**Hand-over after customer visit: servo motor for loader axes**

The customer builds loading axes for a large car manufacturer, which reopens prices every year. They need a 3 kW AC servo motor with a built-in absolute encoder, 10,000 a year. Our works cost should be about €300. Wearing parts must be catalogue items with second sources.

**Performance**
- 9.55 N m continuous, 28.7 N m peak for 3 s; 3000 rpm rated, 5000 rpm top.
- Their drive gives three-phase 200 to 240 V, 16.4 A continuous and 55 A peak.
- Rotor inertia at most 9 kg cm², because the axes reverse constantly.
- Position to 20 bits a turn, and at least 60,000 turns counted. The count must survive movement with the power off, with no battery to service.

**Fixed interfaces**
- 130 mm square flange, four 9 mm holes on a 145 mm circle, pilot 110 h7, 4 mm high.
- Shaft 22 h6, reaching 55 mm from the mounting face, with an 8 × 7 × 40 key and an M5 thread in its end.
- Power receptacle of shell size 22, four pins; ten-pin signal receptacle of the small bayonet type. Both point the same way, square to the shaft.
- Encoder supply 5 V, 200 mA; data over RS-485.

**Room and mass**
- At most 205 mm behind the mounting face.
- Receptacles at most 130 mm above the shaft axis.
- At most 13 kg, since one fitter lifts it into place.

**Duty**
- Belt pull of 490 N across the shaft at the middle of the key, and 196 N along it either way.
- 20,000 hours of bearing life at 3000 rpm.
- Air up to 40 °C. The machines are hosed down, so IP67 with the cables plugged in. The shaft passage is exempt, as their housing covers it.
- The axes are horizontal and need no holding brake.

Processes and suppliers are open.

The designer's answer:

**What the brief fixes**

The flange leaves 130 mm across for the motor's body. The belt pull acts 32 mm ahead of the mounting face. With bearing centres 8.5 and 128 mm behind it, the front bearing carries 490 × 160 / 119.5 = 656 N and the rear one 166 N. The stator and its housing must react 28.7 N m when hot.

**Short end turns and a slim rotor**

A distributed eight-pole winding needs about 28 mm of overhang at each end. The coils of a twelve-slot, ten-pole winding, one on each tooth, fit under a 12 mm guide. The ribs of the brackets leave about 20 mm at each end of the stack, so the longer end turns would add some 17 mm and, with their leads, use up the 205 mm allowed. I take the tooth coils.

Inertia sets the diameter. A solid steel cylinder of 58 × 88 mm weighs 1.8 kg and has ½ × 1.8 × 2.9² = 7.6 kg cm². At equal torque inertia rises with the square of the diameter, so a 70 mm rotor would reach about 11. I keep 58 mm and an 80 mm stack.

With 19 turns a coil and four coils in series, a phase has 76 turns. At an estimated 0.9 T in the gap, torque per amp is 1.5 × √2 × 2 × 76 × 0.933 × 0.9 × 0.080 × 0.0295 = 0.64 N m. Then 16.4 A gives 10.5 N m, and 55 A gives 35 N m before saturation. At 5000 rpm the winding generates 193 V; a twentieth turn would make it 203 V, above the lowest supply.

Magnets sit in two rows staggered by 3 degrees, half the 6 degree cogging period. At top speed each 13.2 g magnet pulls outward with 98 N. A 0.3 mm glass band carries that at about 13 MPa and leaves a running gap of 0.7 mm.

**A stator that can be wound with thick wire**

The slots open only about 2.2 mm at the bore, and the wire is 2.1 mm over its enamel. A winding needle cannot enter a closed ring, so the stator is twelve separate teeth, wound in the open and then slid together on dovetails. A progressive die stamps the 0.5 mm sheets and locks them into packs. One rotor sheet serves both magnet rows: its seats stand 1.5 degrees off the tang, and one pack is turned over. One die less helps the price.

PPS end insulators and folded film liners keep wire from iron. A ring-shaped circuit board with heavy copper joins the coils in star.

**An extruded body between two castings**

A die-cast cup would need draft: 1.5 degrees over 124 mm is 3.2 mm a side, and the frame wall is only 4 mm at the flats. Milling from bar starts with 5.7 kg of aluminium for a 1 kg part, which the €300 aim rules out. So the frame is a 6063 extrusion, clamped by four M5 tie bolts between A380 die-cast brackets. Spigots centre the brackets; loose dowels only clock them. A steel frame would add about 2 kg to what one fitter must lift.

The frame is shrunk on by 0.1 mm. Aluminium outgrows steel by 0.0014 mm/K at this diameter, so the grip is gone near 92 °C. Above that the stator is held by shape. A 5 mm key takes the peak torque: 28.7 / 0.060 = 478 N on 11 × 1.1 mm, about 40 MPa. A step behind and a skirt on the front bracket box the stack in, and resin fills the seam to pass heat.

**Bearings for the belt pull**

The front bearing locates the shaft. Outward thrust and the 180 N preload add up to 376 N, so the equivalent load is 0.56 × 656 + 2 × 376 = 1.12 kN. A 6205 of 14 kN would last 11,000 hours; the 6305 of 22.5 kN lasts 45,000. The rear 6204 floats against a wave spring. Its 47 mm outside passes through the 60 mm stator bore, so the rotor goes in complete with the front bracket.

Both run in pressed-in steel liners, because a bare aluminium seat would open when warm. A greased O-ring keeps the floating outer ring from creeping.

The C45 shaft sees 25 MPa in torsion at the key seat, taking the 18 mm circle left inside it. The belt's 490 N, 20 mm away, adds 17 MPa of bending. Together they make 47 MPa, or 140 at a threefold notch, against about 200 that C45 endures.

**Position without a battery**

A disc directly on the motor shaft would follow the rear bearing's play in its liner, which is several times the 0.003 mm I want for centring. The encoder therefore has its own spindle in two small bearings, driven through an Oldham slider. Gaps of 0.35 mm on either side of the slider take up about 0.12 mm of growth. Wide and narrow tongues allow one way of fitting only.

The 20 bits call for an optical disc with 256 lines and an absolute track. Centring to 0.003 mm at 10.7 mm radius leaves about one arc minute.

For turns, two wheels of 41 and 43 teeth would repeat after 1,763. A third of 39 brings that to 68,757. All three mesh with one 22-tooth pinion and turn magnets under sensor chips. The gears keep counting with the power off. Backlash is about 1 degree at a wheel, against 4.2 degrees for half a step.

Slider and wheels are PA6-GF30, since I expect over 90 °C at the shaft's end. The pinion hub is metal injection moulded: gear, tongues and bore in one piece.

**Cables, earth and water**

The power receptacle needs leads long enough to solder outside its box. Folded upright, 90 mm of lead takes 45 mm plus the solder cups, while the height limit allows a box of 42. I coil the leads flat instead, in a die-cast box 28.5 mm high. The three phase leads pass through a window in the frame, lined by a bush on the box gasket. Earth ends on a bare pad of the frame, and serrated washers bond box and receptacle.

O-rings seal the brackets and both faces of the encoder base; gaskets seal the box and receptacles. With the shaft passage exempt, there is no lip seal. The signal wires plug into the encoder board with enough slack to hold the cap aside.

**Assembly and service**

Teeth are wound, joined, soldered to the ring board and varnished. The frame, heated to 140 °C, has 0.24 mm of play for the stator. The front end follows with the rotor, guided against magnetic pull, then the rear bracket and bolts. Box, encoder and cap go on last. The encoder comes off as one unit after its cap; a replacement must be phased to the motor.

**Check against the brief**

- Flange, pilot, shaft and receptacles: met as drawn, with 9 mm holes on 145 mm, pilot 110 h7, shaft 22 h6 and both receptacles upward.
- Encoder supply and data: wired for 5 V and RS-485. Both circuit boards still lack copper in the model, and the encoder board its chips; these must be laid out and the chips' currents summed. The 200 mA is to be tested.
- Continuous and peak torque: 10.5 and 35 N m calculated, against 9.55 and 28.7. The estimated 0.9 T must be worked out; saturation and heating to be tested, also at the lead terminals, rated 30 A, and the power receptacle, rated 46 A, which see 55 A for 3 s.
- 5000 rpm: to be tested. On a 200 V line, 193 V leaves little for torque at top speed; how much, with field weakening, must be worked out.
- Inertia: met, under 8 kg cm² against 9; gaps between the magnets outweigh the shaft's ends.
- Length: met, 184.1 mm of 205 with the label.
- Receptacle height: met, 116 mm of 130.
- Mass: met; the parts add up to about 10 kg, against 11.5 kg in the specification and 13 allowed.
- Shaft loads: met for strength. An inward 196 N exceeds the preload by 16 N, so the shaft can then shift by the front bearing's clearance. That stays open until a wave spring of over 196 N goes in.
- Bearing life: 45,000 hours by fatigue, against 20,000; grease life when hot to be worked out from makers' charts and tested.
- 40 °C air and IP67: to be tested.
- 20 bits: to be tested. The read head's pads must be checked against its data sheet before boards are ordered.
- Turn count: met by the gears, 68,757 against 60,000, without a battery.
- Second sources for wearing parts: met for bearings and O-rings, missed for the slider, wheels and pinion hub, which are still our own mouldings in the model. The read head also ties us to one maker. Before release the slider must become a catalogue Oldham disc and the wheels and pinion catalogue gears, the wheels still of 39, 41 and 43 teeth to keep the turn count, each listed by two makers for the heat at the shaft's end. Such a disc lets the encoder go on two ways, so the motor must then be phased at every fitting.
- €300: not costed; quotes must be summed before release. Extrusion, die casting, locked stampings and the shared rotor sheet serve it.

Two weak spots remain. The shrink grip is lost above 92 °C, which leaves the key and dovetails to hold the stator; I accept that, since the key takes the peak torque at about 40 MPa. Only O-ring friction stops the rear bearing from creeping; it must be proved against the bearing's drag when hot.

design.py (build123d, millimetres) builds the pieces and their assembly, and ends with product, the parts list, where each made piece names the folder of its shop programs. Its other words: bodies: what moves as one, the first standing still; joins: how the copies of a body hold; joints: a tree, each at 0 in the pose drawn; flexible: thin and springy; couples: gears, screws, belts and cables; cables: drawn only; order: each copy with the way it comes from, and how far; show: about six seconds of the product at work; set: formed after fitting; in_place: wound, tied or threaded where it sits; yearly: how many are made in a year; spec: the ratings, loads, sizes and flows of such a product; drives: what moves each axis; tools: tool points with their payload; tolerances: datums, sizes and fits that matter, by piece. Part 1 of 3:

FILE: design.py
"""AC servo motor, 3 kW at 3000 rpm, 130 flange, with a batteryless absolute encoder."""

from functools import cache
from math import acos, cos, degrees, hypot, radians, sin, tan

from build123d import *


# Pieces on the axis are built with z toward the rear and y up. A station is a distance behind the mounting face.
SIZE = 130
AXIS_HEIGHT = SIZE / 2
STOCK = 0.5  # left on castings where they are machined
DRAFT, CORE_DRAFT = 1.5, 3
LEAD_IN = 0.5
BOND = 0.03  # play of a round seat that is glued
CLEARANCE = {2.5: 2.9, 3: 3.4, 4: 4.5, 5: 5.5}
PITCH = {2.5: 0.45, 3: 0.5, 4: 0.7, 5: 0.8}

# Mounting face of the 130 servo frame size: holes on a 145 circle, pilot 110 h7, shaft 22 h6, key to DIN 6885
FLANGE, FLANGE_CORNERS, FLANGE_PARTING = 12, 165, 3
MOUNT_CIRCLE, MOUNT_HOLE = 145, 9  # four holes
MOUNT_BOSS = 16.4  # bears an M8 screw
PILOT, PILOT_HEIGHT = 110, 4
SHAFT, SHAFT_OUT = 22, 55
PILOT_FIT, SHAFT_FIT = PILOT - 0.02, SHAFT - 0.006  # the middles of h7 and h6
PILOT_H7, SHAFT_H6, JOURNAL_K5 = (-0.035, 0), (-0.013, 0), (0.002, 0.011)  # ISO 286
KEY_WIDTH, KEY_HEIGHT, KEY_LENGTH, KEY_SEAT, KEY_FROM_TIP = 8, 7, 40, 4, 3
KEY_SEAT_WIDTH = KEY_WIDTH - 0.03  # P9
TIP_THREAD, TIP_THREAD_DEPTH = 5, 12
FRONT_CENTRE, REAR_CENTRE = 6, 2.8  # centre holes for grinding
SHAFT_TURN = -40

# Frame and brackets
FRAME_LENGTH = 124
CHANNEL, CHANNEL_FLOOR, CHANNEL_RADIUS, LOBE_RADIUS = 41.5, 49.5, 6, 4.5
BOLT_AT, BOLT_LENGTH = (36, 58.5), 140
BOLT_RECESS, BOLT_RECESS_DEPTH = 12, 5
DOWEL, DOWEL_LENGTH, DOWEL_AT = 4, 10, (-36, 58.5)
DOWEL_SEAT, DOWEL_ROOM = 5.5, 6  # depth in the bracket and in the frame
DOWEL_TIGHT, DOWEL_SLIP = -0.02, 0.03  # on the reamer's size
DOWEL_PLAY = 0.2  # in the frame: the spigots centre the brackets, and the dowels only clock them
STATOR_SEAT, FRAME_REAR_BORE = 122, 120
SPIGOT, SPIGOT_PLAY = 5, 0.04
CORD, GROOVE_WIDTH, GROOVE_DEPTH = 1.5, 2, 1.15  # metric O-rings, squeezed by 22%
REAR_STATION = FLANGE + FRAME_LENGTH
REAR_PLATE, REAR_BOSS, BOSS = 9, 14, 98
RIB, RIB_COUNT, SPIGOT_WALL, ROOT_RADIUS = 3, 8, 3, 0.6
FRONT_POCKET, REAR_POCKET = 7.5, 5  # depths
WINDOW_STATION, WINDOW_WIDTH, WINDOW_LENGTH = 127, 8, 36
EARTH_X, EARTH_STATION, LUG, LUG_LENGTH = 13.5, 116.5, 0.8, 10
EARTH_PAD, EARTH_PAD_DEPTH = 10, 0.3  # milled bright and masked for painting

# Bearings as bore, outside, width, and what locates them
FRONT_BEARING, REAR_BEARING = (25, 62, 17), (20, 47, 14)
SPINDLE_BEARING, COUNTER_BEARING = (8, 16, 5), (4, 9, 4)
FRONT_LIP, FRONT_HUB, FRONT_HUB_END = 42, 78, 21
FRONT_LINER, REAR_LINER, LINER_PRESS = 69, 52, 0.09
FRONT_NOSE, REAR_NOSE, NOSE_RELIEF = 7, 5, 0.2  # each liner's nose stands free of the stiff floor of its seat, so that the bore closes evenly
FRONT_ALLOWANCE = 0.05  # on the front liner's bore, which closes to a slip fit when it is pressed in
FLOAT = 0.05  # play of the rear bearing; two thirds of it close when the liner is pressed in
CREEP_RING, CREEP_GROOVE_DEPTH = 47, 1.3  # squeezed by 13% and greased, so that the rear bearing still slides
BORE_RING_GROOVE, BORE_RING, SHAFT_RING_GROOVE, SHAFT_RING = 65, 2, 23.9, 1.2  # DIN 472 and DIN 471
REAR_BEARING_STATION, REAR_LIP, REAR_HUB, SPRING_ROOM = 121, 36, 59, 2
SPINDLE_SPRING_ROOM = 1
REAR_SPRING, SPINDLE_SPRING = (37, 46, 0.6), (12.5, 15.7, 0.15)  # wave springs as bore, outside, strip

# Stator: 12 T segments with one coil each
SLOTS, BORE, STACK, STACK_STATION = 12, 60, 80, 32
SHEET = 0.5
LAYERS = round(STACK / SHEET)
STACK_END = STACK_STATION + STACK
DIMPLE, DIMPLE_HEIGHT, STATOR_DIMPLES = 3, 0.25, [(38, 0), (47, 0)]  # half-sheared; they lock each sheet into the next
# The stator is larger than the frame's bore by SHRINK, which grips it to 92 C. Hotter, nothing rests on that grip: dovetails lock the segments
# into a ring, a key takes the torque (42 MPa at the peak), the step and the front bracket's skirt box it in, and resin in the seam passes the heat.
SHRINK, SKIRT_END, SKIRT_BORE = 0.1, STACK_STATION - SHEET, 118
STATOR_KEY, STATOR_KEY_LENGTH, STATOR_KEY_STATION = 5, 16, 102  # DIN 6885
STATOR_KEY_SEAT, NOTCH_WIDTH = STATOR_KEY - 0.03, STATOR_KEY + 0.02  # P9 in the frame, a slip fit in the stator
NOTCH, NOTCH_PLAY = 1.5, 0.1
TOOTH, TOOTH_TIP, TIP_EDGE, TIP_ROOT, YOKE = 10.6, 13.4, 30.3, 31.2, 52
DOVETAIL_AT, DOVETAIL_NECK, DOVETAIL_HEIGHT, DOVETAIL_ANGLE, DOVETAIL_PLAY = 57.5, 2.4, 1.6, 15, 0.01
PEG_AT, PEG_WIDTH, PEG_LENGTH, PEG_DEPTH = 56.5, 2.5, 6, 4
LINER, LINER_LAP = 0.25, 2.5  # it laps each insulator so far, which gives 2.75 of creepage from wire to iron
FLAP_FROM, FLAP_TO, FLAP_GAP, FLAP_LAP = 32.5, 52, 0.1, 7  # along and off the slot's middle plane, and beyond the stack
COIL_START = 32.5  # the inner guide keeps the wire 1.8 from the tooth's tip
WIRE_BEND = 2
BRIDGE, WING_START = LINER_LAP + WIRE_BEND, LINER_LAP + 0.5
GUIDE_HEIGHT, INNER_GUIDE_HEIGHT, GUIDE_WALL, PIN, PIN_HEIGHT = 12, 9, 2, 1.8, 2.5
WIRE, TURNS = 2.1, (9, 6, 4)  # over the enamel; turns in each layer
TAIL_AT = (49.5, 6)
RING_BOARD_OUTSIDE, RING_BOARD_INSIDE, RING_BOARD = 116, 66, 2
RING_BOARD_STATION = STACK_END + GUIDE_HEIGHT
PIN_AT = YOKE + GUIDE_WALL / 2 + 0.5
TAIL_HOLE, PIN_HOLE, TERMINAL_HOLE = 2.4, 2.1, 2.4
TERMINALS = [(13, 41), (0, 41), (-13, 41)]  # U, V, W
LEAD, LEAD_RISE = 2.4, 2
LEAD_STATION = RING_BOARD_STATION + RING_BOARD + LEAD_RISE

# Rotor: 10 poles in two rows
POLES, STAGGER, ROTOR, BAND = 10, 3, 58, 0.3
MAGNET_SEAT, MAGNET_WIDTH, MAGNET_EDGE, NIB = 25, 13.6, 1.6, 0.8
ROTOR_BORE, ROTOR_PRESS, TANG, TANG_DEPTH, KEYWAY_DEPTH = 30, 0.04, 5, 1.5, 1.8
ROTOR_DIMPLE_CIRCLE, ROTOR_DIMPLE_COUNT = 40, 5
BALANCE_PLATE, PLATE_RELIEF, COLLAR, REAR_COLLAR = 4, 0.4, 34, 26
COUPLING, TONGUE_HEIGHT, COUPLING_PLAY, SHAFT_END = 18, 3, 0.35, 135.8
WIDE_TONGUE, NARROW_TONGUE = 5, 3  # each half of the coupling has one of each, so the encoder goes on one way only
NARROW_FROM, TONGUE_RUN_OUT = 3, 5
COUPLING_GRIP = 0.08  # the slider's slots are so much narrower than the tongues, for no backlash
SLIDER_BORE, SLIDER_WEB, SLOT_DRAFT = 8, 1.5, 5  # the slots run on past the tongues, and the web under each is the spring that keeps its grip

# Encoder
BASE_STATION = REAR_STATION + REAR_BOSS
BASE = 4.5
CAP_STATION = BASE_STATION + BASE
LENGTH = 184
CAP_HEIGHT = LENGTH - CAP_STATION
CAP, CAP_CORNER, CAP_WALL, CAP_FLAT = 74, 5, 2, 33.5
CAP_FLANGE, CAP_FLANGE_FLAT, CAP_FLANGE_THICK, HEAD_HOLE = BOSS, 43, 1.5, 7.6
CAP_SCREW_CIRCLE, CAP_SCREW_ANGLE, BASE_SCREW_CIRCLE, BASE_SCREW_ANGLE = 90, 45, 88, 33
SIGNAL_STATION, SIGNAL_FLANGE, SIGNAL_HOLES, SIGNAL_BARREL, SIGNAL_HEIGHT = 169, 21, 16, 14.5, 10.5
SIGNAL_FLANGE_THICK, PLUG_GASKET = 2.5, 0.5
CAP_SEAT_START = CAP_FLANGE_THICK + 2.2
# Its inside: heights count from the seat of the base
SIGNAL_PORT, CAP_PAD = 13, 6.5
GEAR_ROOM, GEAR_ROOM_DEPTH, GEAR_ROOM_BORED, BASE_SPIGOT, FACE_RING = 72, 8, 5, 4, 75
BASE_DOWEL, BASE_DOWEL_LENGTH, BASE_DOWEL_AT, BASE_DOWEL_SEAT = 3, 8, (0, -44), 5
MODULE, BACKLASH, PINION = 0.6, 0.2, 22
WHEELS = {39: 90, 41: 210, 43: 330}  # teeth: direction from the axis; their angles repeat after 68,757 turns
WHEEL_FACE, WHEEL_GAP, WHEEL_PLAY, LIP = 3, 1, 0.1, 1.5
COUNTER_END, COUNTER_FLAT, COUNTER_SHOULDER, COUNTER_HEAD, COUNTER_TOP = 3, 1.1, 5.4, 8, 16
COUNTER_MAGNET, COUNTER_MAGNET_HEIGHT, MAGNET_POCKET = 6, 2.5, 2
COUNTER_POCKET = COUNTER_MAGNET + 0.1
CLIP_GROOVE, CLIP_GROOVE_WIDTH, CLIP, CLIP_OUTSIDE = 2.3, 0.7, 0.6, 6  # DIN 6799
SPINDLE_FLAT, SPINDLE_SHOULDER, SPINDLE_SLOT, SPINDLE_SLOT_DEPTH = 3.3, 10.4, 1.5, 1
DISC, DISC_BORE, DISC_THICK, DISC_SEAT, DISC_AT, TRACK = 26, 8, 1, 18, 16, 10.7  # its code lies 1.6 under the read head
DISC_PILOT = DISC_BORE - 0.1  # the play in which the disc is centred
HUB_FLANGE, HUB_FLANGE_AT = 2, -6.5
SPINDLE_END = HUB_FLANGE_AT + HUB_FLANGE
POST, POST_CIRCLE, POST_START, POST_HEIGHT = 7, 49, 30, 19.5
BOARD, BOARD_FLAT, BOARD_THICK, BOARD_PORT = 58, 23.5, 1.6, 5
BOARD_HOLE = 3.2  # places the read head within 0.1; it bears 0.4
SOCKET_Y, SOCKET, PLUG_OUT = 9, (12, 9.5, 6.4), 3

# Power box and its receptacle: MIL-DTL-5015 shell size 22, thread 1 3/8-18
BOX_STATION, BOX_FOOT, BOX_TOP, BOX_HEIGHT, BOX_CORNER = 112.5, 45, 41.5, 28.5, 3
EAR_SPAN, EAR_LENGTH, EAR_MIDDLE, EAR, EAR_BLEND = 68, 37, -3.5, 5, 0.8
EAR_SCREW_X, EAR_SCREW_PITCH = 28.5, 24
BOX_WALL, BOX_ROOF, POWER_PORT = 3, 4, 32
GASKET, BUSH, GASKET_SEAT, GASKET_SEAT_WIDTH = 1.1, 5.5, 0.8, BOX_FOOT + 1
POWER_FLANGE, POWER_FLANGE_THICK, POWER_HOLES, POWER_THREAD, POWER_HEIGHT = 41, 3, 31.75, 34.9, 22
POWER_PINS = 10

# Blank rating labels
LABEL, SIDE_LABEL, SIDE_LABEL_STATION, CAP_LABEL = 0.1, (53, 32), 73, (34, 25)

UP = (Align.CENTER, Align.CENTER, Align.MIN)
DOWN = (Align.CENTER, Align.CENTER, Align.MAX)


def polar(radius, angle):
    return radius * cos(radians(angle)), radius * sin(radians(angle))


def turned(point, angle):
    x, y = point
    return x * cos(radians(angle)) - y * sin(radians(angle)), x * sin(radians(angle)) + y * cos(radians(angle))


def mirrored(x, y):
    return [(x, y), (-x, y), (-x, -y), (x, -y)]


def slope(height, angle):
    return height * tan(radians(angle))


BOLTS = [turned(BOLT_AT, 90 * k) for k in range(4)]
MOUNT_HOLES = mirrored(*polar(MOUNT_CIRCLE / 2, 45))
CAP_SCREWS = mirrored(*polar(CAP_SCREW_CIRCLE / 2, CAP_SCREW_ANGLE))
BASE_SCREWS = mirrored(*polar(BASE_SCREW_CIRCLE / 2, BASE_SCREW_ANGLE))
POSTS = [polar(POST_CIRCLE / 2, POST_START + 120 * k) for k in range(3)]
COUNTERS = {teeth: polar(MODULE * (PINION + teeth) / 2, angle) for teeth, angle in WHEELS.items()}
EAR_SCREWS = [(x, EAR_MIDDLE + y) for x, y in mirrored(EAR_SCREW_X, EAR_SCREW_PITCH / 2)]
POWER_SCREWS = mirrored(POWER_HOLES / 2, POWER_HOLES / 2)
SIGNAL_SCREWS = mirrored(SIGNAL_HOLES / 2, SIGNAL_HOLES / 2)
TEETH = [360 / SLOTS * k for k in range(SLOTS)]
SLOT_MIDDLE = 180 / SLOTS
ROTOR_DIMPLES = [polar(ROTOR_DIMPLE_CIRCLE / 2, 360 / ROTOR_DIMPLE_COUNT * k) for k in range(ROTOR_DIMPLE_COUNT)]
# Blind threads as size, depth of thread, depth of drill
EAR_TAP, BOSS_TAP, POWER_TAP, SIGNAL_TAP, POST_TAP, SPINDLE_TAP = (4, 7.5, 8.6), (4, 9, 10.5), (3, 7.5, 9), (2.5, 3.8, 4.5), (3, 7.5, 9), (3, 7, 8.5)
TIP_TAP = (TIP_THREAD, TIP_THREAD_DEPTH, TIP_THREAD_DEPTH + 3)


def outline(corners, plane=Plane.XY):
    """A closed sketch through corners (u, v) or (u, v, radius)."""
    with BuildSketch(plane) as sketch:
        Polygon(*[c[:2] for c in corners], align=None)
        for u, v, *radius in corners:
            if radius:
                fillet(sketch.vertices().sort_by_distance((u, v, 0))[0], radius[0])
    return sketch.sketch


def section(*corners):
    """Half a section (radius, z), to be revolved about z."""
    return outline(corners, Plane.XZ)


@cache
def tapped(size, thread, drilled):
    """A blind tapped hole that runs down from z = 0."""
    core = (size - PITCH[size]) / 2
    with BuildPart() as hole:
        revolve(section((0, 0), (size / 2, 0), (size / 2, -thread), (core, -thread), (core, -drilled), (0, -drilled - slope(core, 20))), Axis.Z)
    return hole.part


@cache
def reamed(size, depth):
    """A blind dowel hole that runs down from z = 0."""
    with BuildPart() as hole:
        revolve(section((0, 0), (size / 2, 0), (size / 2, -depth), (size / 2 - 0.1, -depth), (size / 2 - 0.1, -depth - 0.6), (0, -depth - 0.6 - slope(size / 2, 20))), Axis.Z)
    return hole.part


@cache
def cored_lead(size, depth):
    """A tapered core that runs down from z = 0, for a hole that is drilled to size."""
    with BuildPart() as core:
        Cone(size / 2 - 0.25 - slope(depth, CORE_DRAFT), size / 2 - 0.25, depth, align=DOWN)
    return core.part


@cache
def gear_outline(teeth):
    """Involute teeth of 20 degrees; the first points along x."""
    pitch = MODULE * teeth / 2
    base, root, tip = pitch * cos(radians(20)), pitch - 1.25 * MODULE, pitch + MODULE
    roll = lambda r: degrees(tan(acos(min(base / r, 1))) - acos(min(base / r, 1)))
    half = lambda r: 90 / teeth - degrees(BACKLASH / 4 / pitch) + roll(pitch) - roll(r)
    with BuildSketch() as sketch:
        with BuildLine():
            for k in range(teeth):
                middle = 360 / teeth * k
                for side in (-1, 1):
                    ThreePointArc(*[polar(r, middle + side * half(r)) for r in (root, pitch, tip)])
                Line(polar(tip, middle - half(tip)), polar(tip, middle + half(tip)))
                Line(polar(root, middle + half(root)), polar(root, middle + 360 / teeth - half(root)))
        make_face()
    return sketch.sketch


def flatted(diameter, flat, z=0):
    """A circle with one flat toward +y."""
    with BuildSketch(Plane.XY.offset(z)) as sketch:
        Circle(diameter / 2)
        with Locations((0, flat)):
            Rectangle(diameter, diameter, align=(Align.CENTER, Align.MIN), mode=Mode.SUBTRACT)
    return sketch.sketch


# ---------------------------------------------------------------- housing

FRAME_CORNERS = [
    (*turned((x, y), 90 * k), radius)
    for k in range(4)
    for x, y, radius in [
        (SIZE / 2, CHANNEL, LOBE_RADIUS),
        (CHANNEL_FLOOR, CHANNEL, CHANNEL_RADIUS),
        (CHANNEL, CHANNEL_FLOOR, CHANNEL_RADIUS),
        (CHANNEL, SIZE / 2, LOBE_RADIUS),
    ]
]


def spigot_profile(bore, face, way):
    """The turned outside of a bracket's spigot, from its tip to the seat at z = face."""
    r, z = (bore - SPIGOT_PLAY) / 2, lambda height: face + way * height
    near, far = (SPIGOT - GROOVE_WIDTH) / 2, (SPIGOT + GROOVE_WIDTH) / 2
    return [(r - LEAD_IN, z(SPIGOT)), (r, z(SPIGOT - LEAD_IN)), (r, z(far)), (r - GROOVE_DEPTH, z(far)), (r - GROOVE_DEPTH, z(near)), (r, z(near)), (r, face)]


FRONT_LINER_SEAT, REAR_LINER_SEAT = FRONT_LINER - LINER_PRESS, REAR_LINER - LINER_PRESS


def ribs(hub, ring, z):
    """The tops of the ribs between a bracket's hub and its spigot."""
    with BuildSketch(Plane.XY.offset(z)) as sketch:
        with PolarLocations((hub + ring) / 2, RIB_COUNT):
            Rectangle(ring - hub + 4, RIB)
    return sketch.sketch


def flange_outline():
    with BuildSketch() as square:
        Rectangle(SIZE, SIZE)
        Circle(FLANGE_CORNERS / 2, mode=Mode.INTERSECT)
        fillet(square.vertices(), 2)
    return square.sketch


@cache
def front_pockets():
    """Cores that lighten the corners of the flange from the mounting face"""
    with BuildPart() as cores:
        with BuildSketch(Plane.XY.offset(-STOCK)) as sketch:
            Rectangle(SIZE - 2 * RIB, SIZE - 2 * RIB)
            Circle(FLANGE_CORNERS / 2 - RIB - 1, mode=Mode.INTERSECT)
            Circle(STATOR_SEAT / 2 - STOCK, mode=Mode.SUBTRACT)
            with PolarLocations(0, 2, angular_range=180):
                Rectangle(SIZE, 24, mode=Mode.SUBTRACT)
            with Locations(*MOUNT_HOLES):
                Circle(MOUNT_BOSS / 2, mode=Mode.SUBTRACT)
            with Locations(*BOLTS, DOWEL_AT):
                Circle(5, mode=Mode.SUBTRACT)
            fillet(sketch.vertices(), 1)
        extrude(amount=FRONT_POCKET + STOCK, taper=CORE_DRAFT)
        fillet(cores.edges().group_by(Axis.Z)[-1], 0.5)
    return cores.part


@cache
def rear_pockets():
    """Cores that lighten the corners of the rear bracket from the frame's side"""
    edge, start = SIZE / 2 - 2.5, 13
    with BuildPart() as cores:
        with BuildSketch(Plane.XY.offset(-STOCK)) as sketch:
            with PolarLocations(0, 4):
                with Locations((start, 0)):
                    Rectangle(BOLT_AT[0] - BOLT_RECESS / 2 - RIB - start, edge, align=(Align.MIN, Align.MIN))
                with Locations((-start, 0)):
                    Rectangle(CHANNEL - RIB - start, edge, align=(Align.MAX, Align.MIN))
            Circle(FRAME_REAR_BORE / 2 + 1.3, mode=Mode.SUBTRACT)
            with Locations(DOWEL_AT):
                Rectangle(2 * DOWEL, 2 * DOWEL, mode=Mode.SUBTRACT)
            fillet(sketch.vertices(), 1.1)
        extrude(amount=REAR_POCKET + STOCK, taper=CORE_DRAFT)
        fillet(cores.edges().group_by(Axis.Z)[-1], ROOT_RADIUS)
    return cores.part


@cache
def cast_front_bracket():
    seat, tip, front = FRONT_LINER / 2, SKIRT_END + STOCK, -PILOT_HEIGHT - STOCK
    web, ring, hub, hub_end = 5, STATOR_SEAT / 2 - SPIGOT_WALL, FRONT_HUB / 2, FRONT_HUB_END + STOCK
    with BuildPart() as bracket:
        extrude(Pos(Z=FLANGE_PARTING) * flange_outline(), amount=FLANGE + STOCK - FLANGE_PARTING, taper=DRAFT)
        extrude(Pos(Z=FLANGE_PARTING) * flange_outline(), amount=-FLANGE_PARTING - STOCK, taper=2 * DRAFT)
        ends = bracket.faces().sort_by(Axis.Z)
        fillet(ends[0].edges() + ends[-1].edges(), 1.2)
        Cylinder(ring + 1, 3 * FLANGE, mode=Mode.SUBTRACT)
        # Pilot, web, bearing hub, and the spigot with its skirt
        revolve(section(
            (FRONT_LIP / 2 - 0.3, front), (hub - 2, front, 1), (hub - 1.5, 0, 1), (PILOT / 2 - 5, 0, 1), (PILOT / 2 - 4.5, front),
            (PILOT / 2 + STOCK, front), (PILOT / 2 + STOCK + 0.2, -STOCK, ROOT_RADIUS), (ring + 2, -STOCK), (ring + 2, FLANGE + STOCK),
            (STATOR_SEAT / 2 + STOCK + 0.2, FLANGE + STOCK), (STATOR_SEAT / 2, tip), (SKIRT_BORE / 2, tip), (ring, FLANGE + SPIGOT + STOCK), (ring - 0.7, web, 1.5),
            (hub + 0.8, web, 1.5), (hub, hub_end), (seat - 0.25, hub_end), (seat - 1, STOCK, ROOT_RADIUS), (FRONT_LIP / 2 - 0.7, STOCK),
        ), Axis.Z)
        extrude(ribs(hub, ring, FLANGE + 1), amount=web - FLANGE - 2, taper=-CORE_DRAFT)
        roots = bracket.edges().filter_by(GeomType.CIRCLE, reverse=True).filter_by_position(Axis.Z, web - 0.01, web + 0.01)
        fillet(roots.filter_by(lambda edge: edge.length > 8 and edge.center().length < ring), ROOT_RADIUS)
        add(front_pockets(), mode=Mode.SUBTRACT)
        # The holes for mounting screws and tie bolts are cored from both sides
        for places, radius in ((MOUNT_HOLES, MOUNT_HOLE / 2), (BOLTS, (5 - PITCH[5]) / 2)):
            with Locations(*[(x, y, FLANGE_PARTING) for x, y in places]):
                Cone(radius - 0.7, radius - 0.15, FLANGE - 2, align=UP, mode=Mode.SUBTRACT)
                Cone(radius - 0.35, radius - 0.7, FLANGE_PARTING + 1, align=DOWN, mode=Mode.SUBTRACT)
        with Locations((*DOWEL_AT, FLANGE + STOCK)):
            add(cored_lead(DOWEL, DOWEL_SEAT + 1), mode=Mode.SUBTRACT)
    return bracket.part


def make_front_bracket():
    seat, tip, far, spigot = FRONT_LINER_SEAT / 2, SKIRT_END, FLANGE_CORNERS, spigot_profile(STATOR_SEAT, FLANGE, 1)
    with BuildPart() as bracket:
        add(cast_front_bracket())
        # Mounting face and pilot
        revolve(section((0, -PILOT_HEIGHT), (PILOT_FIT / 2 - LEAD_IN, -PILOT_HEIGHT), (PILOT_FIT / 2, LEAD_IN - PILOT_HEIGHT), (PILOT_FIT / 2, 0), (far, 0), (far, -10), (0, -10)), Axis.Z, mode=Mode.SUBTRACT)
        # Spigot with its O-ring groove; the skirt runs on to within one sheet of the stator
        revolve(section((PILOT / 2, tip), (spigot[0][0], tip), *spigot, (far, FLANGE), (far, tip + 2), (PILOT / 2, tip + 2)), Axis.Z, mode=Mode.SUBTRACT)
        # Seat of the liner, and the lip that the bearing stops on
        revolve(section(
            (0, -10), (FRONT_LIP / 2, -10), (FRONT_LIP / 2, 0), (seat, 0), (seat, FRONT_HUB_END - LEAD_IN), (seat + LEAD_IN, FRONT_HUB_END),
            (seat + 10, FRONT_HUB_END), (seat + 10, 30), (0, 30),
        ), Axis.Z, mode=Mode.SUBTRACT)
        with Locations(*MOUNT_HOLES):
            Hole(MOUNT_HOLE / 2)
        with Locations(*BOLTS):
            Hole(5 / 2)  # M5
        with Locations((*DOWEL_AT, FLANGE)):
            add(reamed(DOWEL + DOWEL_TIGHT, DOWEL_SEAT), mode=Mode.SUBTRACT)
    return bracket.part


def nose_profile(outside, nose):
    """A liner's outside from its end at z = 0 to where it grips."""
    r = (outside - NOSE_RELIEF) / 2
    return [(r - LEAD_IN, 0), (r, 2 * LEAD_IN), (r, nose - LEAD_IN), (outside / 2, nose)]


def make_liner(outside, bore, length, groove, groove_start, groove_width, nose):
    """A steel sleeve for a bearing; it is pressed in with its end at z = 0 first."""
    with BuildPart() as liner:
        revolve(section(
            (bore / 2, 0), *nose_profile(outside, nose), (outside / 2, length), (bore / 2 + LEAD_IN, length), (bore / 2, length - LEAD_IN),
        ), Axis.Z)
        with Locations((0, 0, groove_start)):
            Cylinder(groove / 2, groove_width, align=UP, mode=Mode.SUBTRACT)
    return liner.part


REAR_SEAT_FLOOR = REAR_BEARING_STATION + REAR_BEARING[2] + SPRING_ROOM - REAR_STATION
REAR_HUB_END = REAR_BEARING_STATION - REAR_STATION - 1
CREEP_RING_AT = 11  # from the floor of the seat; this O-ring keeps the floating ring from creeping round
FRONT_LINER_SIZES = (FRONT_LINER, FRONT_BEARING[1] + FRONT_ALLOWANCE, FRONT_HUB_END, BORE_RING_GROOVE, FRONT_BEARING[2], BORE_RING + 0.15, FRONT_NOSE)
REAR_LINER_SIZES = (REAR_LINER, REAR_BEARING[1] + FLOAT, REAR_SEAT_FLOOR - REAR_HUB_END, REAR_BEARING[1] + 2 * CREEP_GROOVE_DEPTH, CREEP_RING_AT - GROOVE_WIDTH / 2, GROOVE_WIDTH, REAR_NOSE)


def make_front_liner():
    return make_liner(*FRONT_LINER_SIZES)


def make_rear_liner():
    return make_liner(*REAR_LINER_SIZES)


def make_frame():
    step, front, rear = STACK_END - FLANGE, STATOR_SEAT / 2, FRAME_REAR_BORE / 2
    top = Plane((0, SIZE / 2, 0), x_dir=(1, 0, 0), z_dir=(0, 1, 0))
    with BuildPart() as frame:
        extrude(outline(FRAME_CORNERS), amount=FRAME_LENGTH)
        # The stator stops on the step in the bore
        revolve(section(
            (0, 0), (front + LEAD_IN, 0), (front, 2 * LEAD_IN), (front, step), (rear, step),
            (rear, FRAME_LENGTH - 2 * LEAD_IN), (rear + LEAD_IN, FRAME_LENGTH), (0, FRAME_LENGTH),
        ), Axis.Z, mode=Mode.SUBTRACT)
        with Locations(*BOLTS):
            Hole(CLEARANCE[5] / 2)
        with Locations(Location((*DOWEL_AT, FRAME_LENGTH)), Location((*DOWEL_AT, 0), (180, 0, 0))):
            Hole((DOWEL + DOWEL_PLAY) / 2, DOWEL_ROOM)
        # Lead window, earth thread and the seat of the stator's key under the box
        with BuildSketch(top):
            with Locations((0, FLANGE - WINDOW_STATION)):
                SlotOverall(WINDOW_LENGTH, WINDOW_WIDTH)
            with Locations((EARTH_X, FLANGE - EARTH_STATION)):
                Circle(4 / 2)
            with Locations((0, FLANGE - STATOR_KEY_STATION)):
                SlotOverall(STATOR_KEY_LENGTH, STATOR_KEY_SEAT, rotation=90)
        extrude(amount=-12, mode=Mode.SUBTRACT)
        # Bare pad for the earth lug
        with BuildSketch(top):
            with Locations((EARTH_X, FLANGE - EARTH_STATION + LUG_LENGTH / 2)):
                SlotCenterToCenter(LUG_LENGTH, EARTH_PAD, rotation=90)
        extrude(amount=-EARTH_PAD_DEPTH, mode=Mode.SUBTRACT)
        with Locations(*[top * Pos(x, y + FLANGE - BOX_STATION) for x, y in EAR_SCREWS]):
            add(tapped(*EAR_TAP), mode=Mode.SUBTRACT)
    return frame.part


REAR_FLOOR, REAR_WALL = REAR_BOSS - GEAR_ROOM_DEPTH, 4


@cache
def rear_room():
    """The hollow between the rear bracket's hub and its spigot, with ribs and a boss under each screw"""
    ring, hub, room, boss = FRAME_REAR_BORE / 2 - SPIGOT_WALL + 0.4, REAR_HUB / 2, GEAR_ROOM / 2 + REAR_WALL, BOSS / 2 - REAR_WALL
    floor, plate, top, hub_end = REAR_FLOOR - REAR_WALL, REAR_PLATE - REAR_WALL, REAR_BOSS - REAR_WALL, REAR_HUB_END - STOCK
    with BuildPart() as hollow:
        revolve(section(
            (hub, hub_end), (hub + 0.7, floor, 1.5), (room - 0.4, floor, 1), (room, top, 1), (boss, top, 1), (boss + 0.3, plate, 1),
            (ring - 0.5, plate, 1), (ring, -SPIGOT - STOCK), (ring, hub_end),
        ), Axis.Z)
        extrude(ribs(hub, ring, -3.5), amount=REAR_BOSS, taper=-CORE_DRAFT, mode=Mode.SUBTRACT)
        with BuildSketch(Plane.XY.offset(STOCK)):
            for x, y in [*CAP_SCREWS, *BASE_SCREWS, BASE_DOWEL_AT]:
                SlotCenterPoint((0.93 * x, 0.93 * y), (x, y), 6.6)
        extrude(amount=top, taper=-CORE_DRAFT, mode=Mode.SUBTRACT)
        with Locations(*[(x, y, plate - 1) for x, y in mirrored(*polar(room + 2, (CAP_SCREW_ANGLE + BASE_SCREW_ANGLE) / 2))]):
            Cone(3.6, 4, top - plate + 2, align=UP, mode=Mode.SUBTRACT)
    return hollow.part


@cache
def cast_rear_bracket():
    spigot, room, seat = FRAME_REAR_BORE / 2 + STOCK, GEAR_ROOM / 2, REAR_LINER / 2
    top, tip, hub_end = REAR_BOSS + STOCK, -SPIGOT - STOCK, REAR_HUB_END - STOCK
    with BuildPart() as bracket:
        extrude(outline(FRAME_CORNERS, Plane.XY.offset(-STOCK)), amount=REAR_PLATE + STOCK)
        draft(bracket.faces().sort_by(Axis.Z)[1:-1], Plane.XY.offset(-STOCK), DRAFT)
        fillet(bracket.faces().sort_by(Axis.Z)[-1].edges(), 1)
        Cylinder(spigot - 2, 3 * REAR_PLATE, mode=Mode.SUBTRACT)
        # Boss for the encoder; gear room, bearing hub and spigot
        revolve(section(
            (REAR_LIP / 2 - 0.3, REAR_FLOOR), (room - 0.8, REAR_FLOOR, 1), (room - 0.3, top), (BOSS / 2, top, 1), (BOSS / 2 + 0.2, REAR_PLATE, 2),
            (spigot - 1, REAR_PLATE), (spigot - 1, -STOCK), (spigot + 0.2, -STOCK), (spigot, tip), (REAR_HUB / 2 + 2, tip), (REAR_HUB / 2 + 2, hub_end),
            (seat - 0.25, hub_end), (seat - 0.95, REAR_SEAT_FLOOR - STOCK, ROOT_RADIUS), (REAR_LIP / 2 - 0.7, REAR_SEAT_FLOOR - STOCK),
        ), Axis.Z)
        add([rear_room(), rear_pockets()], mode=Mode.SUBTRACT)
        with Locations(*[(x, y, top) for x, y in CAP_SCREWS + BASE_SCREWS]):
            add(cored_lead(4 - PITCH[4] + 0.3, 9), mode=Mode.SUBTRACT)
        with Locations(Location((*DOWEL_AT, -STOCK), (180, 0, 0))):
            add(cored_lead(DOWEL, DOWEL_SEAT + 1), mode=Mode.SUBTRACT)
        # An open seat for each bolt head
        with BuildSketch(Plane.XY.offset(REAR_PLATE - BOLT_RECESS_DEPTH)):
            with PolarLocations(0, 4):
                with Locations((BOLT_AT[0], BOLT_AT[1] + BOLT_RECESS / 2)):
                    SlotCenterToCenter(BOLT_RECESS, BOLT_RECESS, rotation=90)
        extrude(amount=BOLT_RECESS_DEPTH + 1, taper=-2 * CORE_DRAFT, mode=Mode.SUBTRACT)
    return bracket.part


def face_groove(z):
    """The groove of an O-ring in the face at z."""
    inner = (FACE_RING + CORD - GROOVE_WIDTH) / 2
    return section((inner, z - GROOVE_DEPTH), (inner + GROOVE_WIDTH, z - GROOVE_DEPTH), (inner + GROOVE_WIDTH, z + 1), (inner, z + 1))


def make_rear_bracket():
    seat, room, far = REAR_LINER_SEAT / 2, GEAR_ROOM / 2, FLANGE_CORNERS
    with BuildPart() as bracket:
        add(cast_rear_bracket())
        # Spigot, and the seat of the liner
        revolve(section((BOSS / 2, -SPIGOT), *spigot_profile(FRAME_REAR_BORE, 0, -1), (far, 0), (far, -10), (BOSS / 2, -10)), Axis.Z, mode=Mode.SUBTRACT)
        revolve(section(
            (0, -20), (seat + 10, -20), (seat + 10, REAR_HUB_END), (seat + LEAD_IN, REAR_HUB_END), (seat, REAR_HUB_END + LEAD_IN),
            (seat, REAR_SEAT_FLOOR), (REAR_LIP / 2, REAR_SEAT_FLOOR), (REAR_LIP / 2, REAR_BOSS), (0, REAR_BOSS),
        ), Axis.Z, mode=Mode.SUBTRACT)
        # Seat of the encoder base
        revolve(section(
            (0, REAR_BOSS - GEAR_ROOM_BORED), (room, REAR_BOSS - GEAR_ROOM_BORED), (room, REAR_BOSS - LEAD_IN), (room + LEAD_IN, REAR_BOSS), (far, REAR_BOSS), (far, 20), (0, 20),
        ), Axis.Z, mode=Mode.SUBTRACT)
        revolve(face_groove(REAR_BOSS), Axis.Z, mode=Mode.SUBTRACT)
        with Locations(*BOLTS):
            Hole(CLEARANCE[5] / 2)
        with Locations(*[(x, y, REAR_BOSS) for x, y in CAP_SCREWS + BASE_SCREWS]):
            add(tapped(*BOSS_TAP), mode=Mode.SUBTRACT)
        with Locations((*BASE_DOWEL_AT, REAR_BOSS)):
            add(reamed(BASE_DOWEL + DOWEL_TIGHT, BASE_DOWEL_SEAT), mode=Mode.SUBTRACT)
        with Locations(Location((*DOWEL_AT, 0), (180, 0, 0))):
            add(reamed(DOWEL + DOWEL_TIGHT, DOWEL_SEAT), mode=Mode.SUBTRACT)
    return bracket.part


# The power box is built upright, with y toward the shaft.
@cache
def cast_power_box():
    taper = degrees((BOX_FOOT - BOX_TOP) / 2 / BOX_HEIGHT)
    inside, ceiling = BOX_FOOT - 2 * BOX_WALL, BOX_HEIGHT - BOX_ROOF
    with BuildPart() as box:
        with BuildSketch(Plane.XY.offset(-STOCK)):
            RectangleRounded(BOX_FOOT, BOX_FOOT, BOX_CORNER + 1)
        extrude(amount=BOX_HEIGHT + 2 * STOCK, taper=taper)
        with BuildSketch(Plane.XY.offset(-STOCK)):
            with Locations((0, EAR_MIDDLE)):
                RectangleRounded(EAR_SPAN, EAR_LENGTH, 2)
        extrude(amount=EAR + STOCK, taper=taper)
        # Each ear blends into the wall
        ears = box.faces().filter_by(Plane.XY).filter_by_position(Axis.Z, EAR - 0.01, EAR + 0.01)
        fillet(ears.edges().filter_by(Axis.Y).filter_by(lambda edge: abs(edge.center().X) < BOX_FOOT / 2), EAR_BLEND)
        # Room for the leads, with a boss in each upper corner
        with BuildSketch(Plane.XY.offset(-STOCK)):
            RectangleRounded(inside, inside, BOX_CORNER)
        extrude(amount=ceiling + STOCK, taper=taper, mode=Mode.SUBTRACT)
        fillet(box.edges().filter_by_position(Axis.Z, ceiling - 0.01, ceiling + 0.01), ROOT_RADIUS)
        with BuildSketch(Plane.XY.offset(ceiling)):
            with GridLocations(POWER_HOLES + 0.5, POWER_HOLES + 0.5, 2, 2):
                RectangleRounded(7, 7, 2.8)
        extrude(amount=-7.5, taper=CORE_DRAFT)
        with Locations((0, 0, ceiling)):
            Cone(POWER_PORT / 2, POWER_PORT / 2 + 0.4, BOX_ROOF + STOCK, align=UP, mode=Mode.SUBTRACT)
    return box.part


def make_power_box():
    with BuildPart() as box:
        add(cast_power_box())
        split(bisect_by=Plane.XY, keep=Keep.TOP)
        split(bisect_by=Plane.XY.offset(BOX_HEIGHT), keep=Keep.BOTTOM)
        # The ears stand on the frame, and the gasket is squeezed by 27% in the step between them
        Box(GASKET_SEAT_WIDTH, 2 * BOX_FOOT, GASKET_SEAT, align=UP, mode=Mode.SUBTRACT)
        with Locations(*EAR_SCREWS):
            Hole(CLEARANCE[4] / 2)
        with Locations(*[(x, y, BOX_HEIGHT) for x, y in POWER_SCREWS]):
            add(tapped(*POWER_TAP), mode=Mode.SUBTRACT)
    return box.part


def make_box_gasket():
    """With a bush that lines the frame's window and grips the phase leads. It is open only round the earth lug, and shuts the stator's key in its seat"""
    opening, window = BOX_FOOT - 2 * BOX_WALL - 0.5, BOX_STATION - WINDOW_STATION
    with BuildPart() as gasket:
        with BuildSketch():
            RectangleRounded(BOX_FOOT, BOX_FOOT, BOX_CORNER + 1)
            with Locations((EARTH_X, opening / 2)):
                RectangleRounded(opening - 2 * EARTH_X, opening / 2 - window - WINDOW_WIDTH / 2 - 1, BOX_CORNER, align=(Align.CENTER, Align.MAX), mode=Mode.SUBTRACT)
        extrude(amount=GASKET)
        with BuildSketch():
            with Locations((0, window)):
                SlotOverall(WINDOW_LENGTH, WINDOW_WIDTH)
        extrude(amount=-BUSH, taper=CORE_DRAFT)
        with Locations(*[(x, BOX_STATION - LEAD_STATION) for x, _ in TERMINALS]):
            Hole(LEAD / 2)
    return gasket.part


def make_label(width, height):
    with BuildPart() as label:
        with BuildSketch():
            RectangleRounded(width, height, 1)
        extrude(amount=LABEL)
    return label.part


def make_side_label():
    return make_label(*SIDE_LABEL)


def make_cap_label():
    return make_label(*CAP_LABEL)


# ---------------------------------------------------------------- stator
# Its pieces are built where they lie on the tooth that points along x.


def dovetail(angle, play=0):
    """On the edge of a segment that runs out at this angle."""
    corner = lambda side, height: turned((DOVETAIL_AT + side * (DOVETAIL_NECK / 2 + play + slope(height, DOVETAIL_ANGLE)), height), angle)
    top = DOVETAIL_HEIGHT + play
    return outline([corner(-1, -SHEET), corner(1, -SHEET), (*corner(1, top), 0.3), (*corner(-1, top), 0.3)])


def segment_outline():
    half, outside, bore = SLOT_MIDDLE, (STATOR_SEAT + SHRINK) / 2, BORE / 2
    tip = (bore**2 - (TOOTH_TIP / 2) ** 2) ** 0.5
    with BuildSketch() as sketch:
        with BuildLine():
            for side in (-1, 1):
                Polyline(
                    (tip, side * TOOTH_TIP / 2), (TIP_EDGE, side * TOOTH_TIP / 2), (TIP_ROOT, side * TOOTH / 2), (YOKE, side * TOOTH / 2),
                    (YOKE, side * slope(YOKE, half)), polar(outside, side * half),
                )
            ThreePointArc(polar(outside, -half), (outside, 0), polar(outside, half))
            ThreePointArc((tip, -TOOTH_TIP / 2), (bore, 0), (tip, TOOTH_TIP / 2))
        make_face()
        fillet(sketch.vertices().filter_by(lambda v: abs(v.X - YOKE) < 0.01 and abs(v.Y) < TOOTH), LINER)
        # A dovetail on one edge slides endwise into the groove of the next segment
        add(dovetail(half))
        add(dovetail(-half, DOVETAIL_PLAY), mode=Mode.SUBTRACT)
        # The notch in the back holds the segment for winding, and runs on the frame's key
        with Locations((STATOR_SEAT / 2, 0)):
            RectangleRounded(2 * NOTCH, NOTCH_WIDTH, 0.3, mode=Mode.SUBTRACT)
        # Slot for the insulator's peg
        with Locations((PEG_AT, 0)):
            SlotOverall(PEG_LENGTH, PEG_WIDTH, rotation=90, mode=Mode.SUBTRACT)
    return sketch.sketch


def make_lamination(sketch, dimples):
    """Each dimple is a peg above and a pit below."""
    with BuildPart() as lamination:
        extrude(sketch, amount=SHEET)
        with Locations(*dimples):
            Cylinder(DIMPLE / 2, SHEET + DIMPLE_HEIGHT, align=UP)
            Cylinder(DIMPLE / 2, DIMPLE_HEIGHT, align=UP, mode=Mode.SUBTRACT)
    return lamination.part


def make_stator_lamination():
    return make_lamination(segment_outline(), STATOR_DIMPLES)


def bridge_core():
    """Hollows the insulator's bridge from below, and clears the dimples of the last sheet."""
    start, end = COIL_START + 0.5, YOKE - 0.5
    with BuildPart() as core:
        with BuildSketch():
            with Locations(((start + end) / 2, 0)):
                RectangleRounded(end - start, TOOTH - 2 * GUIDE_WALL, 1)
        extrude(amount=BRIDGE - GUIDE_WALL, taper=CORE_DRAFT)
        fillet(core.edges().group_by(Axis.Z)[-1], ROOT_RADIUS)
    return core.part


def make_insulator():
    inner, outer, back, side = BORE / 2 + 0.5, YOKE + GUIDE_WALL + 1, PEG_AT + PEG_WIDTH / 2 + 0.5, TOOTH / 2
    with BuildPart() as insulator:
        # The bridge is as wide as the tooth: the liners lie on its flanks, and the wire runs over its rounded top
        extrude(outline([(-side, 0), (side, 0), (side, BRIDGE, WIRE_BEND), (-side, BRIDGE, WIRE_BEND)], Plane.YZ.offset(inner + 1)), amount=YOKE - inner, dir=(1, 0, 0))
        # Inner coil guide; its wings begin beyond the ends of the liners
        extrude(outline([(inner, -side), (COIL_START, -side), (COIL_START, side), (inner, side)]), amount=WING_START)
        wings = outline([(inner, -7.5, 0.5), (COIL_START, -7.5, 0.5), (COIL_START, 7.5, 0.5), (inner, 7.5, 0.5)], Plane.XY.offset(WING_START))
        extrude(wings, amount=INNER_GUIDE_HEIGHT - WING_START, taper=1)
        # Outer coil guide
        extrude(outline([(YOKE, -12.5, 0.5), (outer, -12.5, 0.5), (outer, 12.5, 0.5), (YOKE, 12.5, 0.5)]), amount=GUIDE_HEIGHT, taper=1)
        add(bridge_core(), mode=Mode.SUBTRACT)
        # Foot on the yoke, with its peg
        extrude(outline([(YOKE + 1, -11), (back - 1.5, -11, 1), (back, -5, 1), (back, 5, 1), (back - 1.5, 11, 1), (YOKE + 1, 11)]), amount=GUIDE_WALL, taper=1)
        with BuildSketch():
            with Locations((PEG_AT, 0)):
                SlotOverall(PEG_LENGTH - 0.1, PEG_WIDTH - 0.1, rotation=90)
        extrude(amount=-PEG_DEPTH, taper=1)
        # Pin that locates the connection board
        with Locations((PIN_AT, 0, GUIDE_HEIGHT)):
            Cone(PIN / 2, PIN / 2 - 0.1, PIN_HEIGHT, align=UP)
    return insulator.part


def flap_corner(inset):
    """Where the liner leaves the yoke for its flap: on its outer face, or by inset further in."""
    return YOKE - inset, slope(YOKE - inset, SLOT_MIDDLE) - (FLAP_GAP + inset) / cos(radians(SLOT_MIDDLE))


def make_slot_liner():
    """Lies on tooth and yoke and laps both insulators. Its flap is folded over the wound coil and parts it from the next one. Turned end for end, it lines the other side."""
    side = TOOTH / 2
    flap = [turned((along, -FLAP_GAP - inset), SLOT_MIDDLE) for along, inset in ((FLAP_FROM, 0), (FLAP_FROM, LINER), (FLAP_TO, LINER), (FLAP_TO, 0))]
    with BuildPart() as liner:
        extrude(outline([
            (TIP_ROOT, side), (YOKE, side, 2 * LINER), (*flap_corner(0), 2 * LINER), *flap[:2],
            (*flap_corner(LINER), LINER), (YOKE - LINER, side + LINER, LINER), (TIP_ROOT, side + LINER),
        ]), amount=STACK / 2 + LINER_LAP, both=True)
        # The flap runs on between the end turns
        extrude(outline(flap), amount=STACK / 2 + FLAP_LAP, both=True)
    return liner.part


def make_coil():
    """The wire as it lies after winding, each layer in the grooves of the one below, with both ends standing up at the rear."""
    side, top, end_turn = TOOTH / 2 + LINER, YOKE - LINER - 0.1, STACK / 2 + BRIDGE
    with BuildPart() as coil:
        with BuildSketch() as pack:
            with BuildLine():
                here = (top, side)
                for layer, count in reversed(list(enumerate(TURNS))):
                    crest = side + WIRE + layer * WIRE * sin(radians(60))
                    for k in range(count):
                        x = top - WIRE * (k + layer % 2 / 2)
                        start, end = (x, crest - WIRE / 3), (x - WIRE, crest - WIRE / 3)
                        if x > here[0] + 0.01:  # it lies under the layer above
                            continue
                        if here[1] != start[1]:
                            Line(here, start)
                        ThreePointArc(start, (x - WIRE / 2, crest), end)
                        here = end
                Polyline(here, (here[0], side), (top, side))
            make_face()
        with BuildLine(Plane.YZ):
            FilletPolyline((side, 0), (side, end_turn), (-side, end_turn), (-side, 0), radius=WIRE_BEND)
        sweep(pack.sketch)
        mirror(about=Plane.XY)
        with Locations(*[(TAIL_AT[0], way * TAIL_AT[1], end_turn + WIRE) for way in (-1, 1)]):
            Cylinder(WIRE / 2, GUIDE_HEIGHT + RING_BOARD + 1 - BRIDGE - WIRE, align=UP)
    return coil.part


TAILS = [[turned((TAIL_AT[0], way * TAIL_AT[1]), angle) for way in (-1, 1)] for angle in TEETH]
BOARD_PINS = [polar(PIN_AT, angle) for angle in TEETH]


def make_connection_board():
    with BuildPart() as board:
        with BuildSketch():
            Circle(RING_BOARD_OUTSIDE / 2)
            Circle(RING_BOARD_INSIDE / 2, mode=Mode.SUBTRACT)
            for places, hole in ((sum(TAILS, []), TAIL_HOLE), (BOARD_PINS, PIN_HOLE), (TERMINALS, TERMINAL_HOLE)):
                with Locations(*places):
                    Circle(hole / 2, mode=Mode.SUBTRACT)
        extrude(amount=RING_BOARD)
    return board.part


def make_lead_terminal():
    with BuildPart() as terminal:
        with Locations((0, 1.5, 0)):
            Box(4.4, 8, 2 * LEAD_RISE - 0.2, align=UP)
        fillet(terminal.edges().filter_by(Axis.Y).group_by(Axis.Z)[-1], 2)
        with Locations(Location((0, 5.5, LEAD_RISE), (90, 0, 0))):
            Cylinder(LEAD / 2, 4, align=UP, mode=Mode.SUBTRACT)
        Cylinder(TERMINAL_HOLE / 2 - 0.1, RING_BOARD + 0.8, align=DOWN)
    return terminal.part


def make_earth_lug():
    with BuildPart() as lug:
        with BuildSketch():
            Circle(4)
            Rectangle(7, 4.4, align=(Align.MIN, Align.CENTER))
            Circle(4.3 / 2, mode=Mode.SUBTRACT)
        extrude(amount=LUG)
        with Locations(Location((LUG_LENGTH, 0, LEAD_RISE), (0, 90, 0))):
            Cylinder(LEAD_RISE - 0.1, 4.5, align=DOWN)
            Cylinder(LEAD / 2, 4.5, align=DOWN, mode=Mode.SUBTRACT)
    return lug.part


# ---------------------------------------------------------------- rotor
ROTOR_SEAT = ROTOR_BORE + ROTOR_PRESS
FRONT_JOURNAL, REAR_JOURNAL = FRONT_BEARING[0] + 0.005, REAR_BEARING[0] + 0.005  # k5
SEAT_START, SEAT_END = STACK_STATION - BALANCE_PLATE, STACK_END + BALANCE_PLATE
JOURNAL_START = -PILOT_HEIGHT - 0.5
KEY_STATION = -SHAFT_OUT + KEY_FROM_TIP + KEY_LENGTH / 2


def shaft_profile(grinding=0):
    """From the tip to the rear end; grinding is the stock on the radius of each seat."""
    out, front, seat, rear = (d / 2 + grinding for d in (SHAFT_FIT, FRONT_JOURNAL, ROTOR_SEAT, REAR_JOURNAL))
    end, rear_end, c = SHAFT_END + TONGUE_HEIGHT, REAR_BEARING_STATION + REAR_BEARING[2], LEAD_IN + grinding
    return [
        (out - 2 * LEAD_IN - grinding, -SHAFT_OUT), (out, -SHAFT_OUT + 2 * LEAD_IN + grinding), (out, JOURNAL_START),
        (front - c, JOURNAL_START), (front, JOURNAL_START + c), (front, FRONT_BEARING[2]),
        (COLLAR / 2 - LEAD_IN, FRONT_BEARING[2]), (COLLAR / 2, FRONT_BEARING[2] + LEAD_IN), (COLLAR / 2, SEAT_START),
        (seat, SEAT_START), (seat, SEAT_END + 1 - c), (seat - c, SEAT_END + 1), (REAR_COLLAR / 2, SEAT_END + 1), (REAR_COLLAR / 2, REAR_BEARING_STATION),
        (rear, REAR_BEARING_STATION), (rear, rear_end - c + LEAD_IN), (rear - c, rear_end + LEAD_IN), (COUPLING / 2, rear_end + LEAD_IN),
        (COUPLING / 2, end - LEAD_IN), (COUPLING / 2 - LEAD_IN, end),
    ]

def make_shaft():
    end = SHAFT_END + TONGUE_HEIGHT
    with BuildPart() as shaft:
        revolve(section((0, -SHAFT_OUT), *shaft_profile(), (0, end)), Axis.Z)
        # Groove to DIN 471
        revolve(section((SHAFT_RING_GROOVE / 2, 0), (COLLAR, 0), (COLLAR, -SHAFT_RING - 0.1), (SHAFT_RING_GROOVE / 2, -SHAFT_RING - 0.1)), Axis.Z, mode=Mode.SUBTRACT)
        with BuildSketch(Plane.YZ.offset(SHAFT / 2 - KEY_SEAT)):
            with Locations((0, KEY_STATION)):
                SlotOverall(KEY_LENGTH, KEY_SEAT_WIDTH, rotation=90)
        extrude(amount=KEY_HEIGHT, mode=Mode.SUBTRACT)
        # Keyway for the tangs of the rotor laminations, open to the rear
        with BuildSketch(Plane.YZ.offset(ROTOR_BORE / 2 - KEYWAY_DEPTH)):
            with Locations((0, (STACK_STATION + SEAT_END) / 2 + 2)):
                SlotCenterToCenter(SEAT_END - STACK_STATION + 4, TANG, rotation=90)
        extrude(amount=KEYWAY_DEPTH + 0.1, mode=Mode.SUBTRACT)
        # Tongue that drives the encoder, wide on the side of the key and narrow opposite
        with BuildSketch(Plane.XY.offset(SHAFT_END)):
            with GridLocations(0, COUPLING + WIDE_TONGUE, 1, 2):
                Rectangle(COUPLING, COUPLING)
            with Locations(*[(-NARROW_FROM - COUPLING / 2, side * (NARROW_TONGUE / 2 + TONGUE_RUN_OUT)) for side in (-1, 1)]):
                SlotCenterToCenter(COUPLING, 2 * TONGUE_RUN_OUT)
        extrude(amount=TONGUE_HEIGHT, mode=Mode.SUBTRACT)
        with Locations(Location((0, 0, -SHAFT_OUT), (180, 0, 0))):
            add(tapped(*TIP_TAP), mode=Mode.SUBTRACT)
        for z, mouth, inward in ((-SHAFT_OUT, FRONT_CENTRE, 1), (end, REAR_CENTRE, -1)):
            revolve(section((0, z), (mouth / 2, z), (0, z + inward * slope(mouth / 2, 60))), Axis.Z, mode=Mode.SUBTRACT)
    return shaft.part


def make_key(width, height, length):
    with BuildPart() as key:
        with BuildSketch():
            SlotOverall(length, width)
        extrude(amount=height)
        chamfer(key.edges().filter_by(Plane.XY), 0.3)
    return key.part


def rotor_outline():
    """The poles stand half the stagger off the tang, so two like packs that lie back to back, pegs outward, give the two rows."""
    half = MAGNET_WIDTH / 2 + 0.05
    pole = [(MAGNET_SEAT + NIB, -half), (MAGNET_SEAT, -half), (MAGNET_SEAT, half), (MAGNET_SEAT + NIB, half)]
    with BuildSketch() as sketch:
        Polygon(*[turned(corner, STAGGER / 2 + 360 / POLES * k) for k in range(POLES) for corner in pole], align=None)
        Circle(ROTOR_BORE / 2, mode=Mode.SUBTRACT)
        with Locations((ROTOR_BORE / 2 - TANG_DEPTH, 0)):
            RectangleRounded(TANG, TANG - 0.05, 0.3, align=(Align.MIN, Align.CENTER))
    return sketch.sketch


def make_rotor_lamination():
    return make_lamination(rotor_outline(), ROTOR_DIMPLES)


def make_magnet():
    edge, half = MAGNET_SEAT + MAGNET_EDGE, MAGNET_WIDTH / 2
    with BuildPart() as magnet:
        with BuildSketch():
            with BuildLine():
                Polyline((edge, -half), (MAGNET_SEAT, -half), (MAGNET_SEAT, half), (edge, half))
                ThreePointArc((edge, half), (ROTOR / 2, 0), (edge, -half))
            make_face()
        extrude(amount=STACK / 2)
    return magnet.part


def make_balance_plate():
    with BuildPart() as plate:
        Cylinder(ROTOR / 2, BALANCE_PLATE, align=UP)
        Hole(ROTOR_BORE / 2)
        chamfer(plate.edges().filter_by(GeomType.CIRCLE).group_by(SortBy.RADIUS)[0], LEAD_IN)
        # A relief in each face clears the pegs of the last sheet
        inner, outer = (ROTOR_DIMPLE_CIRCLE / 2 + side * (DIMPLE / 2 + 0.5) for side in (-1, 1))
        for face, floor in ((0, PLATE_RELIEF), (BALANCE_PLATE, BALANCE_PLATE - PLATE_RELIEF)):
            revolve(section((inner - PLATE_RELIEF, face), (inner, floor), (outer, floor), (outer + PLATE_RELIEF, face)), Axis.Z, mode=Mode.SUBTRACT)
    return plate.part


def make_band():
    with BuildPart() as band:
        with BuildSketch():
            Circle(ROTOR / 2 + BAND)
            Circle(ROTOR / 2, mode=Mode.SUBTRACT)
        extrude(amount=STACK + BALANCE_PLATE)
    return band.part


# ---------------------------------------------------------------- encoder
CAP_BORE, CAP_BORE_FLAT = CAP - 2 * CAP_WALL, CAP_FLAT - CAP_WALL
SPINDLE_HUB, COUNTER_HUB = LIP + 2 * SPINDLE_BEARING[2] + SPINDLE_SPRING_ROOM, LIP + 2 * COUNTER_BEARING[2]
SPINDLE_LIP, COUNTER_LIP = SPINDLE_BEARING[1] - 3, COUNTER_BEARING[1] - 2
BASE_SEAT, BASE_PARTING = GEAR_ROOM - 0.1, LIP + STOCK
# Bearing hubs as place, seat, hole in the lip, top of the bearings
HUBS = [((0, 0), SPINDLE_BEARING[1] + BOND, SPINDLE_LIP, SPINDLE_HUB)] + [(place, COUNTER_BEARING[1] + BOND, COUNTER_LIP, COUNTER_HUB) for place in COUNTERS.values()]


@cache
def cast_encoder_base():
    rim, spigot = BOSS / 2 + STOCK, GEAR_ROOM / 2
    with BuildPart() as base:
        revolve(section(
            (0, 0), (spigot - 2.2, 0, 0.5), (spigot - 1.9, -BASE_SPIGOT - STOCK), (spigot + STOCK, -BASE_SPIGOT - STOCK), (spigot + STOCK + 0.2, -STOCK, ROOT_RADIUS),
            (rim - 0.15, -STOCK), (rim, BASE_PARTING), (rim - 0.15, BASE + STOCK), (CAP_BORE / 2 + 0.6, BASE + STOCK), (CAP_BORE / 2 + 0.5, BASE), (0, BASE),
        ), Axis.Z)
        # Pilot that centres and clocks the cap
        extrude(flatted(CAP_BORE - 0.4, CAP_BORE_FLAT - 0.2, BASE), amount=2, taper=2 * CORE_DRAFT)
        extrude(flatted(CAP_BORE - 5, CAP_BORE_FLAT - 2.5, BASE), amount=2, taper=-2 * CORE_DRAFT, mode=Mode.SUBTRACT)
        # Bearing hubs and board posts
        for place, seat, lip, height in HUBS:
            with Locations((*place, BASE)):
                Cone(seat / 2 + 3.4, seat / 2 + 3, height + STOCK - BASE, align=UP)
        with BuildSketch(Plane.XY.offset(COUNTER_HUB)):
            with Locations(*[Rot(Z=angle) * Pos(SPINDLE_BEARING[1] / 2 + 3) for angle in WHEELS.values()]):
                Rectangle(4, 7)
        extrude(amount=BASE - COUNTER_HUB, taper=-CORE_DRAFT)
        for place, seat, lip, height in HUBS:
            with Locations((*place, BASE_PARTING)):
                Cone(seat / 2 - 0.75, seat / 2 - 0.2, height + STOCK - BASE_PARTING, align=UP, mode=Mode.SUBTRACT)
                Cone(lip / 2 - 0.3, lip / 2 - 0.55, BASE_PARTING, align=DOWN, mode=Mode.SUBTRACT)
        with Locations(*[(x, y, BASE) for x, y in POSTS]):
            Cone(POST / 2, POST / 2 - 0.5, POST_HEIGHT + STOCK - BASE, align=UP)
    return base.part


def make_encoder_base():
    rim, seat = BOSS / 2, BASE_SEAT / 2
    with BuildPart() as base:
        add(cast_encoder_base())
        revolve(section(
            (seat - 4, -BASE_SPIGOT), (seat - LEAD_IN, -BASE_SPIGOT), (seat, LEAD_IN - BASE_SPIGOT), (seat, 0), (rim, 0), (rim, BASE), (CAP_BORE / 2, BASE),
            (CAP_BORE / 2, BASE + 2), (rim + 5, BASE + 2), (rim + 5, -8), (seat - 4, -8),
        ), Axis.Z, mode=Mode.SUBTRACT)
        revolve(face_groove(BASE), Axis.Z, mode=Mode.SUBTRACT)
        # Bearing seats, each with a lip
        for place, bore, lip, height in HUBS:
            with Locations(place):
                Hole(lip / 2)
            with Locations((*place, LIP)):
                Cylinder(bore / 2, height, align=UP, mode=Mode.SUBTRACT)
            with Locations((*place, height + STOCK)):
                Cone(bore / 2, bore / 2 + 0.4, 0.4, align=DOWN, mode=Mode.SUBTRACT)
        split(bisect_by=Plane.XY.offset(POST_HEIGHT), keep=Keep.BOTTOM)
        with Locations(*[(x, y, POST_HEIGHT) for x, y in POSTS]):
            add(tapped(*POST_TAP), mode=Mode.SUBTRACT)
        with Locations(*CAP_SCREWS, *BASE_SCREWS):
            Hole(CLEARANCE[4] / 2)
        with Locations(BASE_DOWEL_AT):
            Hole((BASE_DOWEL + DOWEL_SLIP) / 2)
    return base.part


def cup_outline(diameter, flat, z):
    with BuildSketch(Plane.XY.offset(z)) as sketch:
        add(flatted(diameter, flat))
        fillet(sketch.vertices().filter_by(lambda v: v.Y > flat - 0.1), 8)
    return sketch.sketch
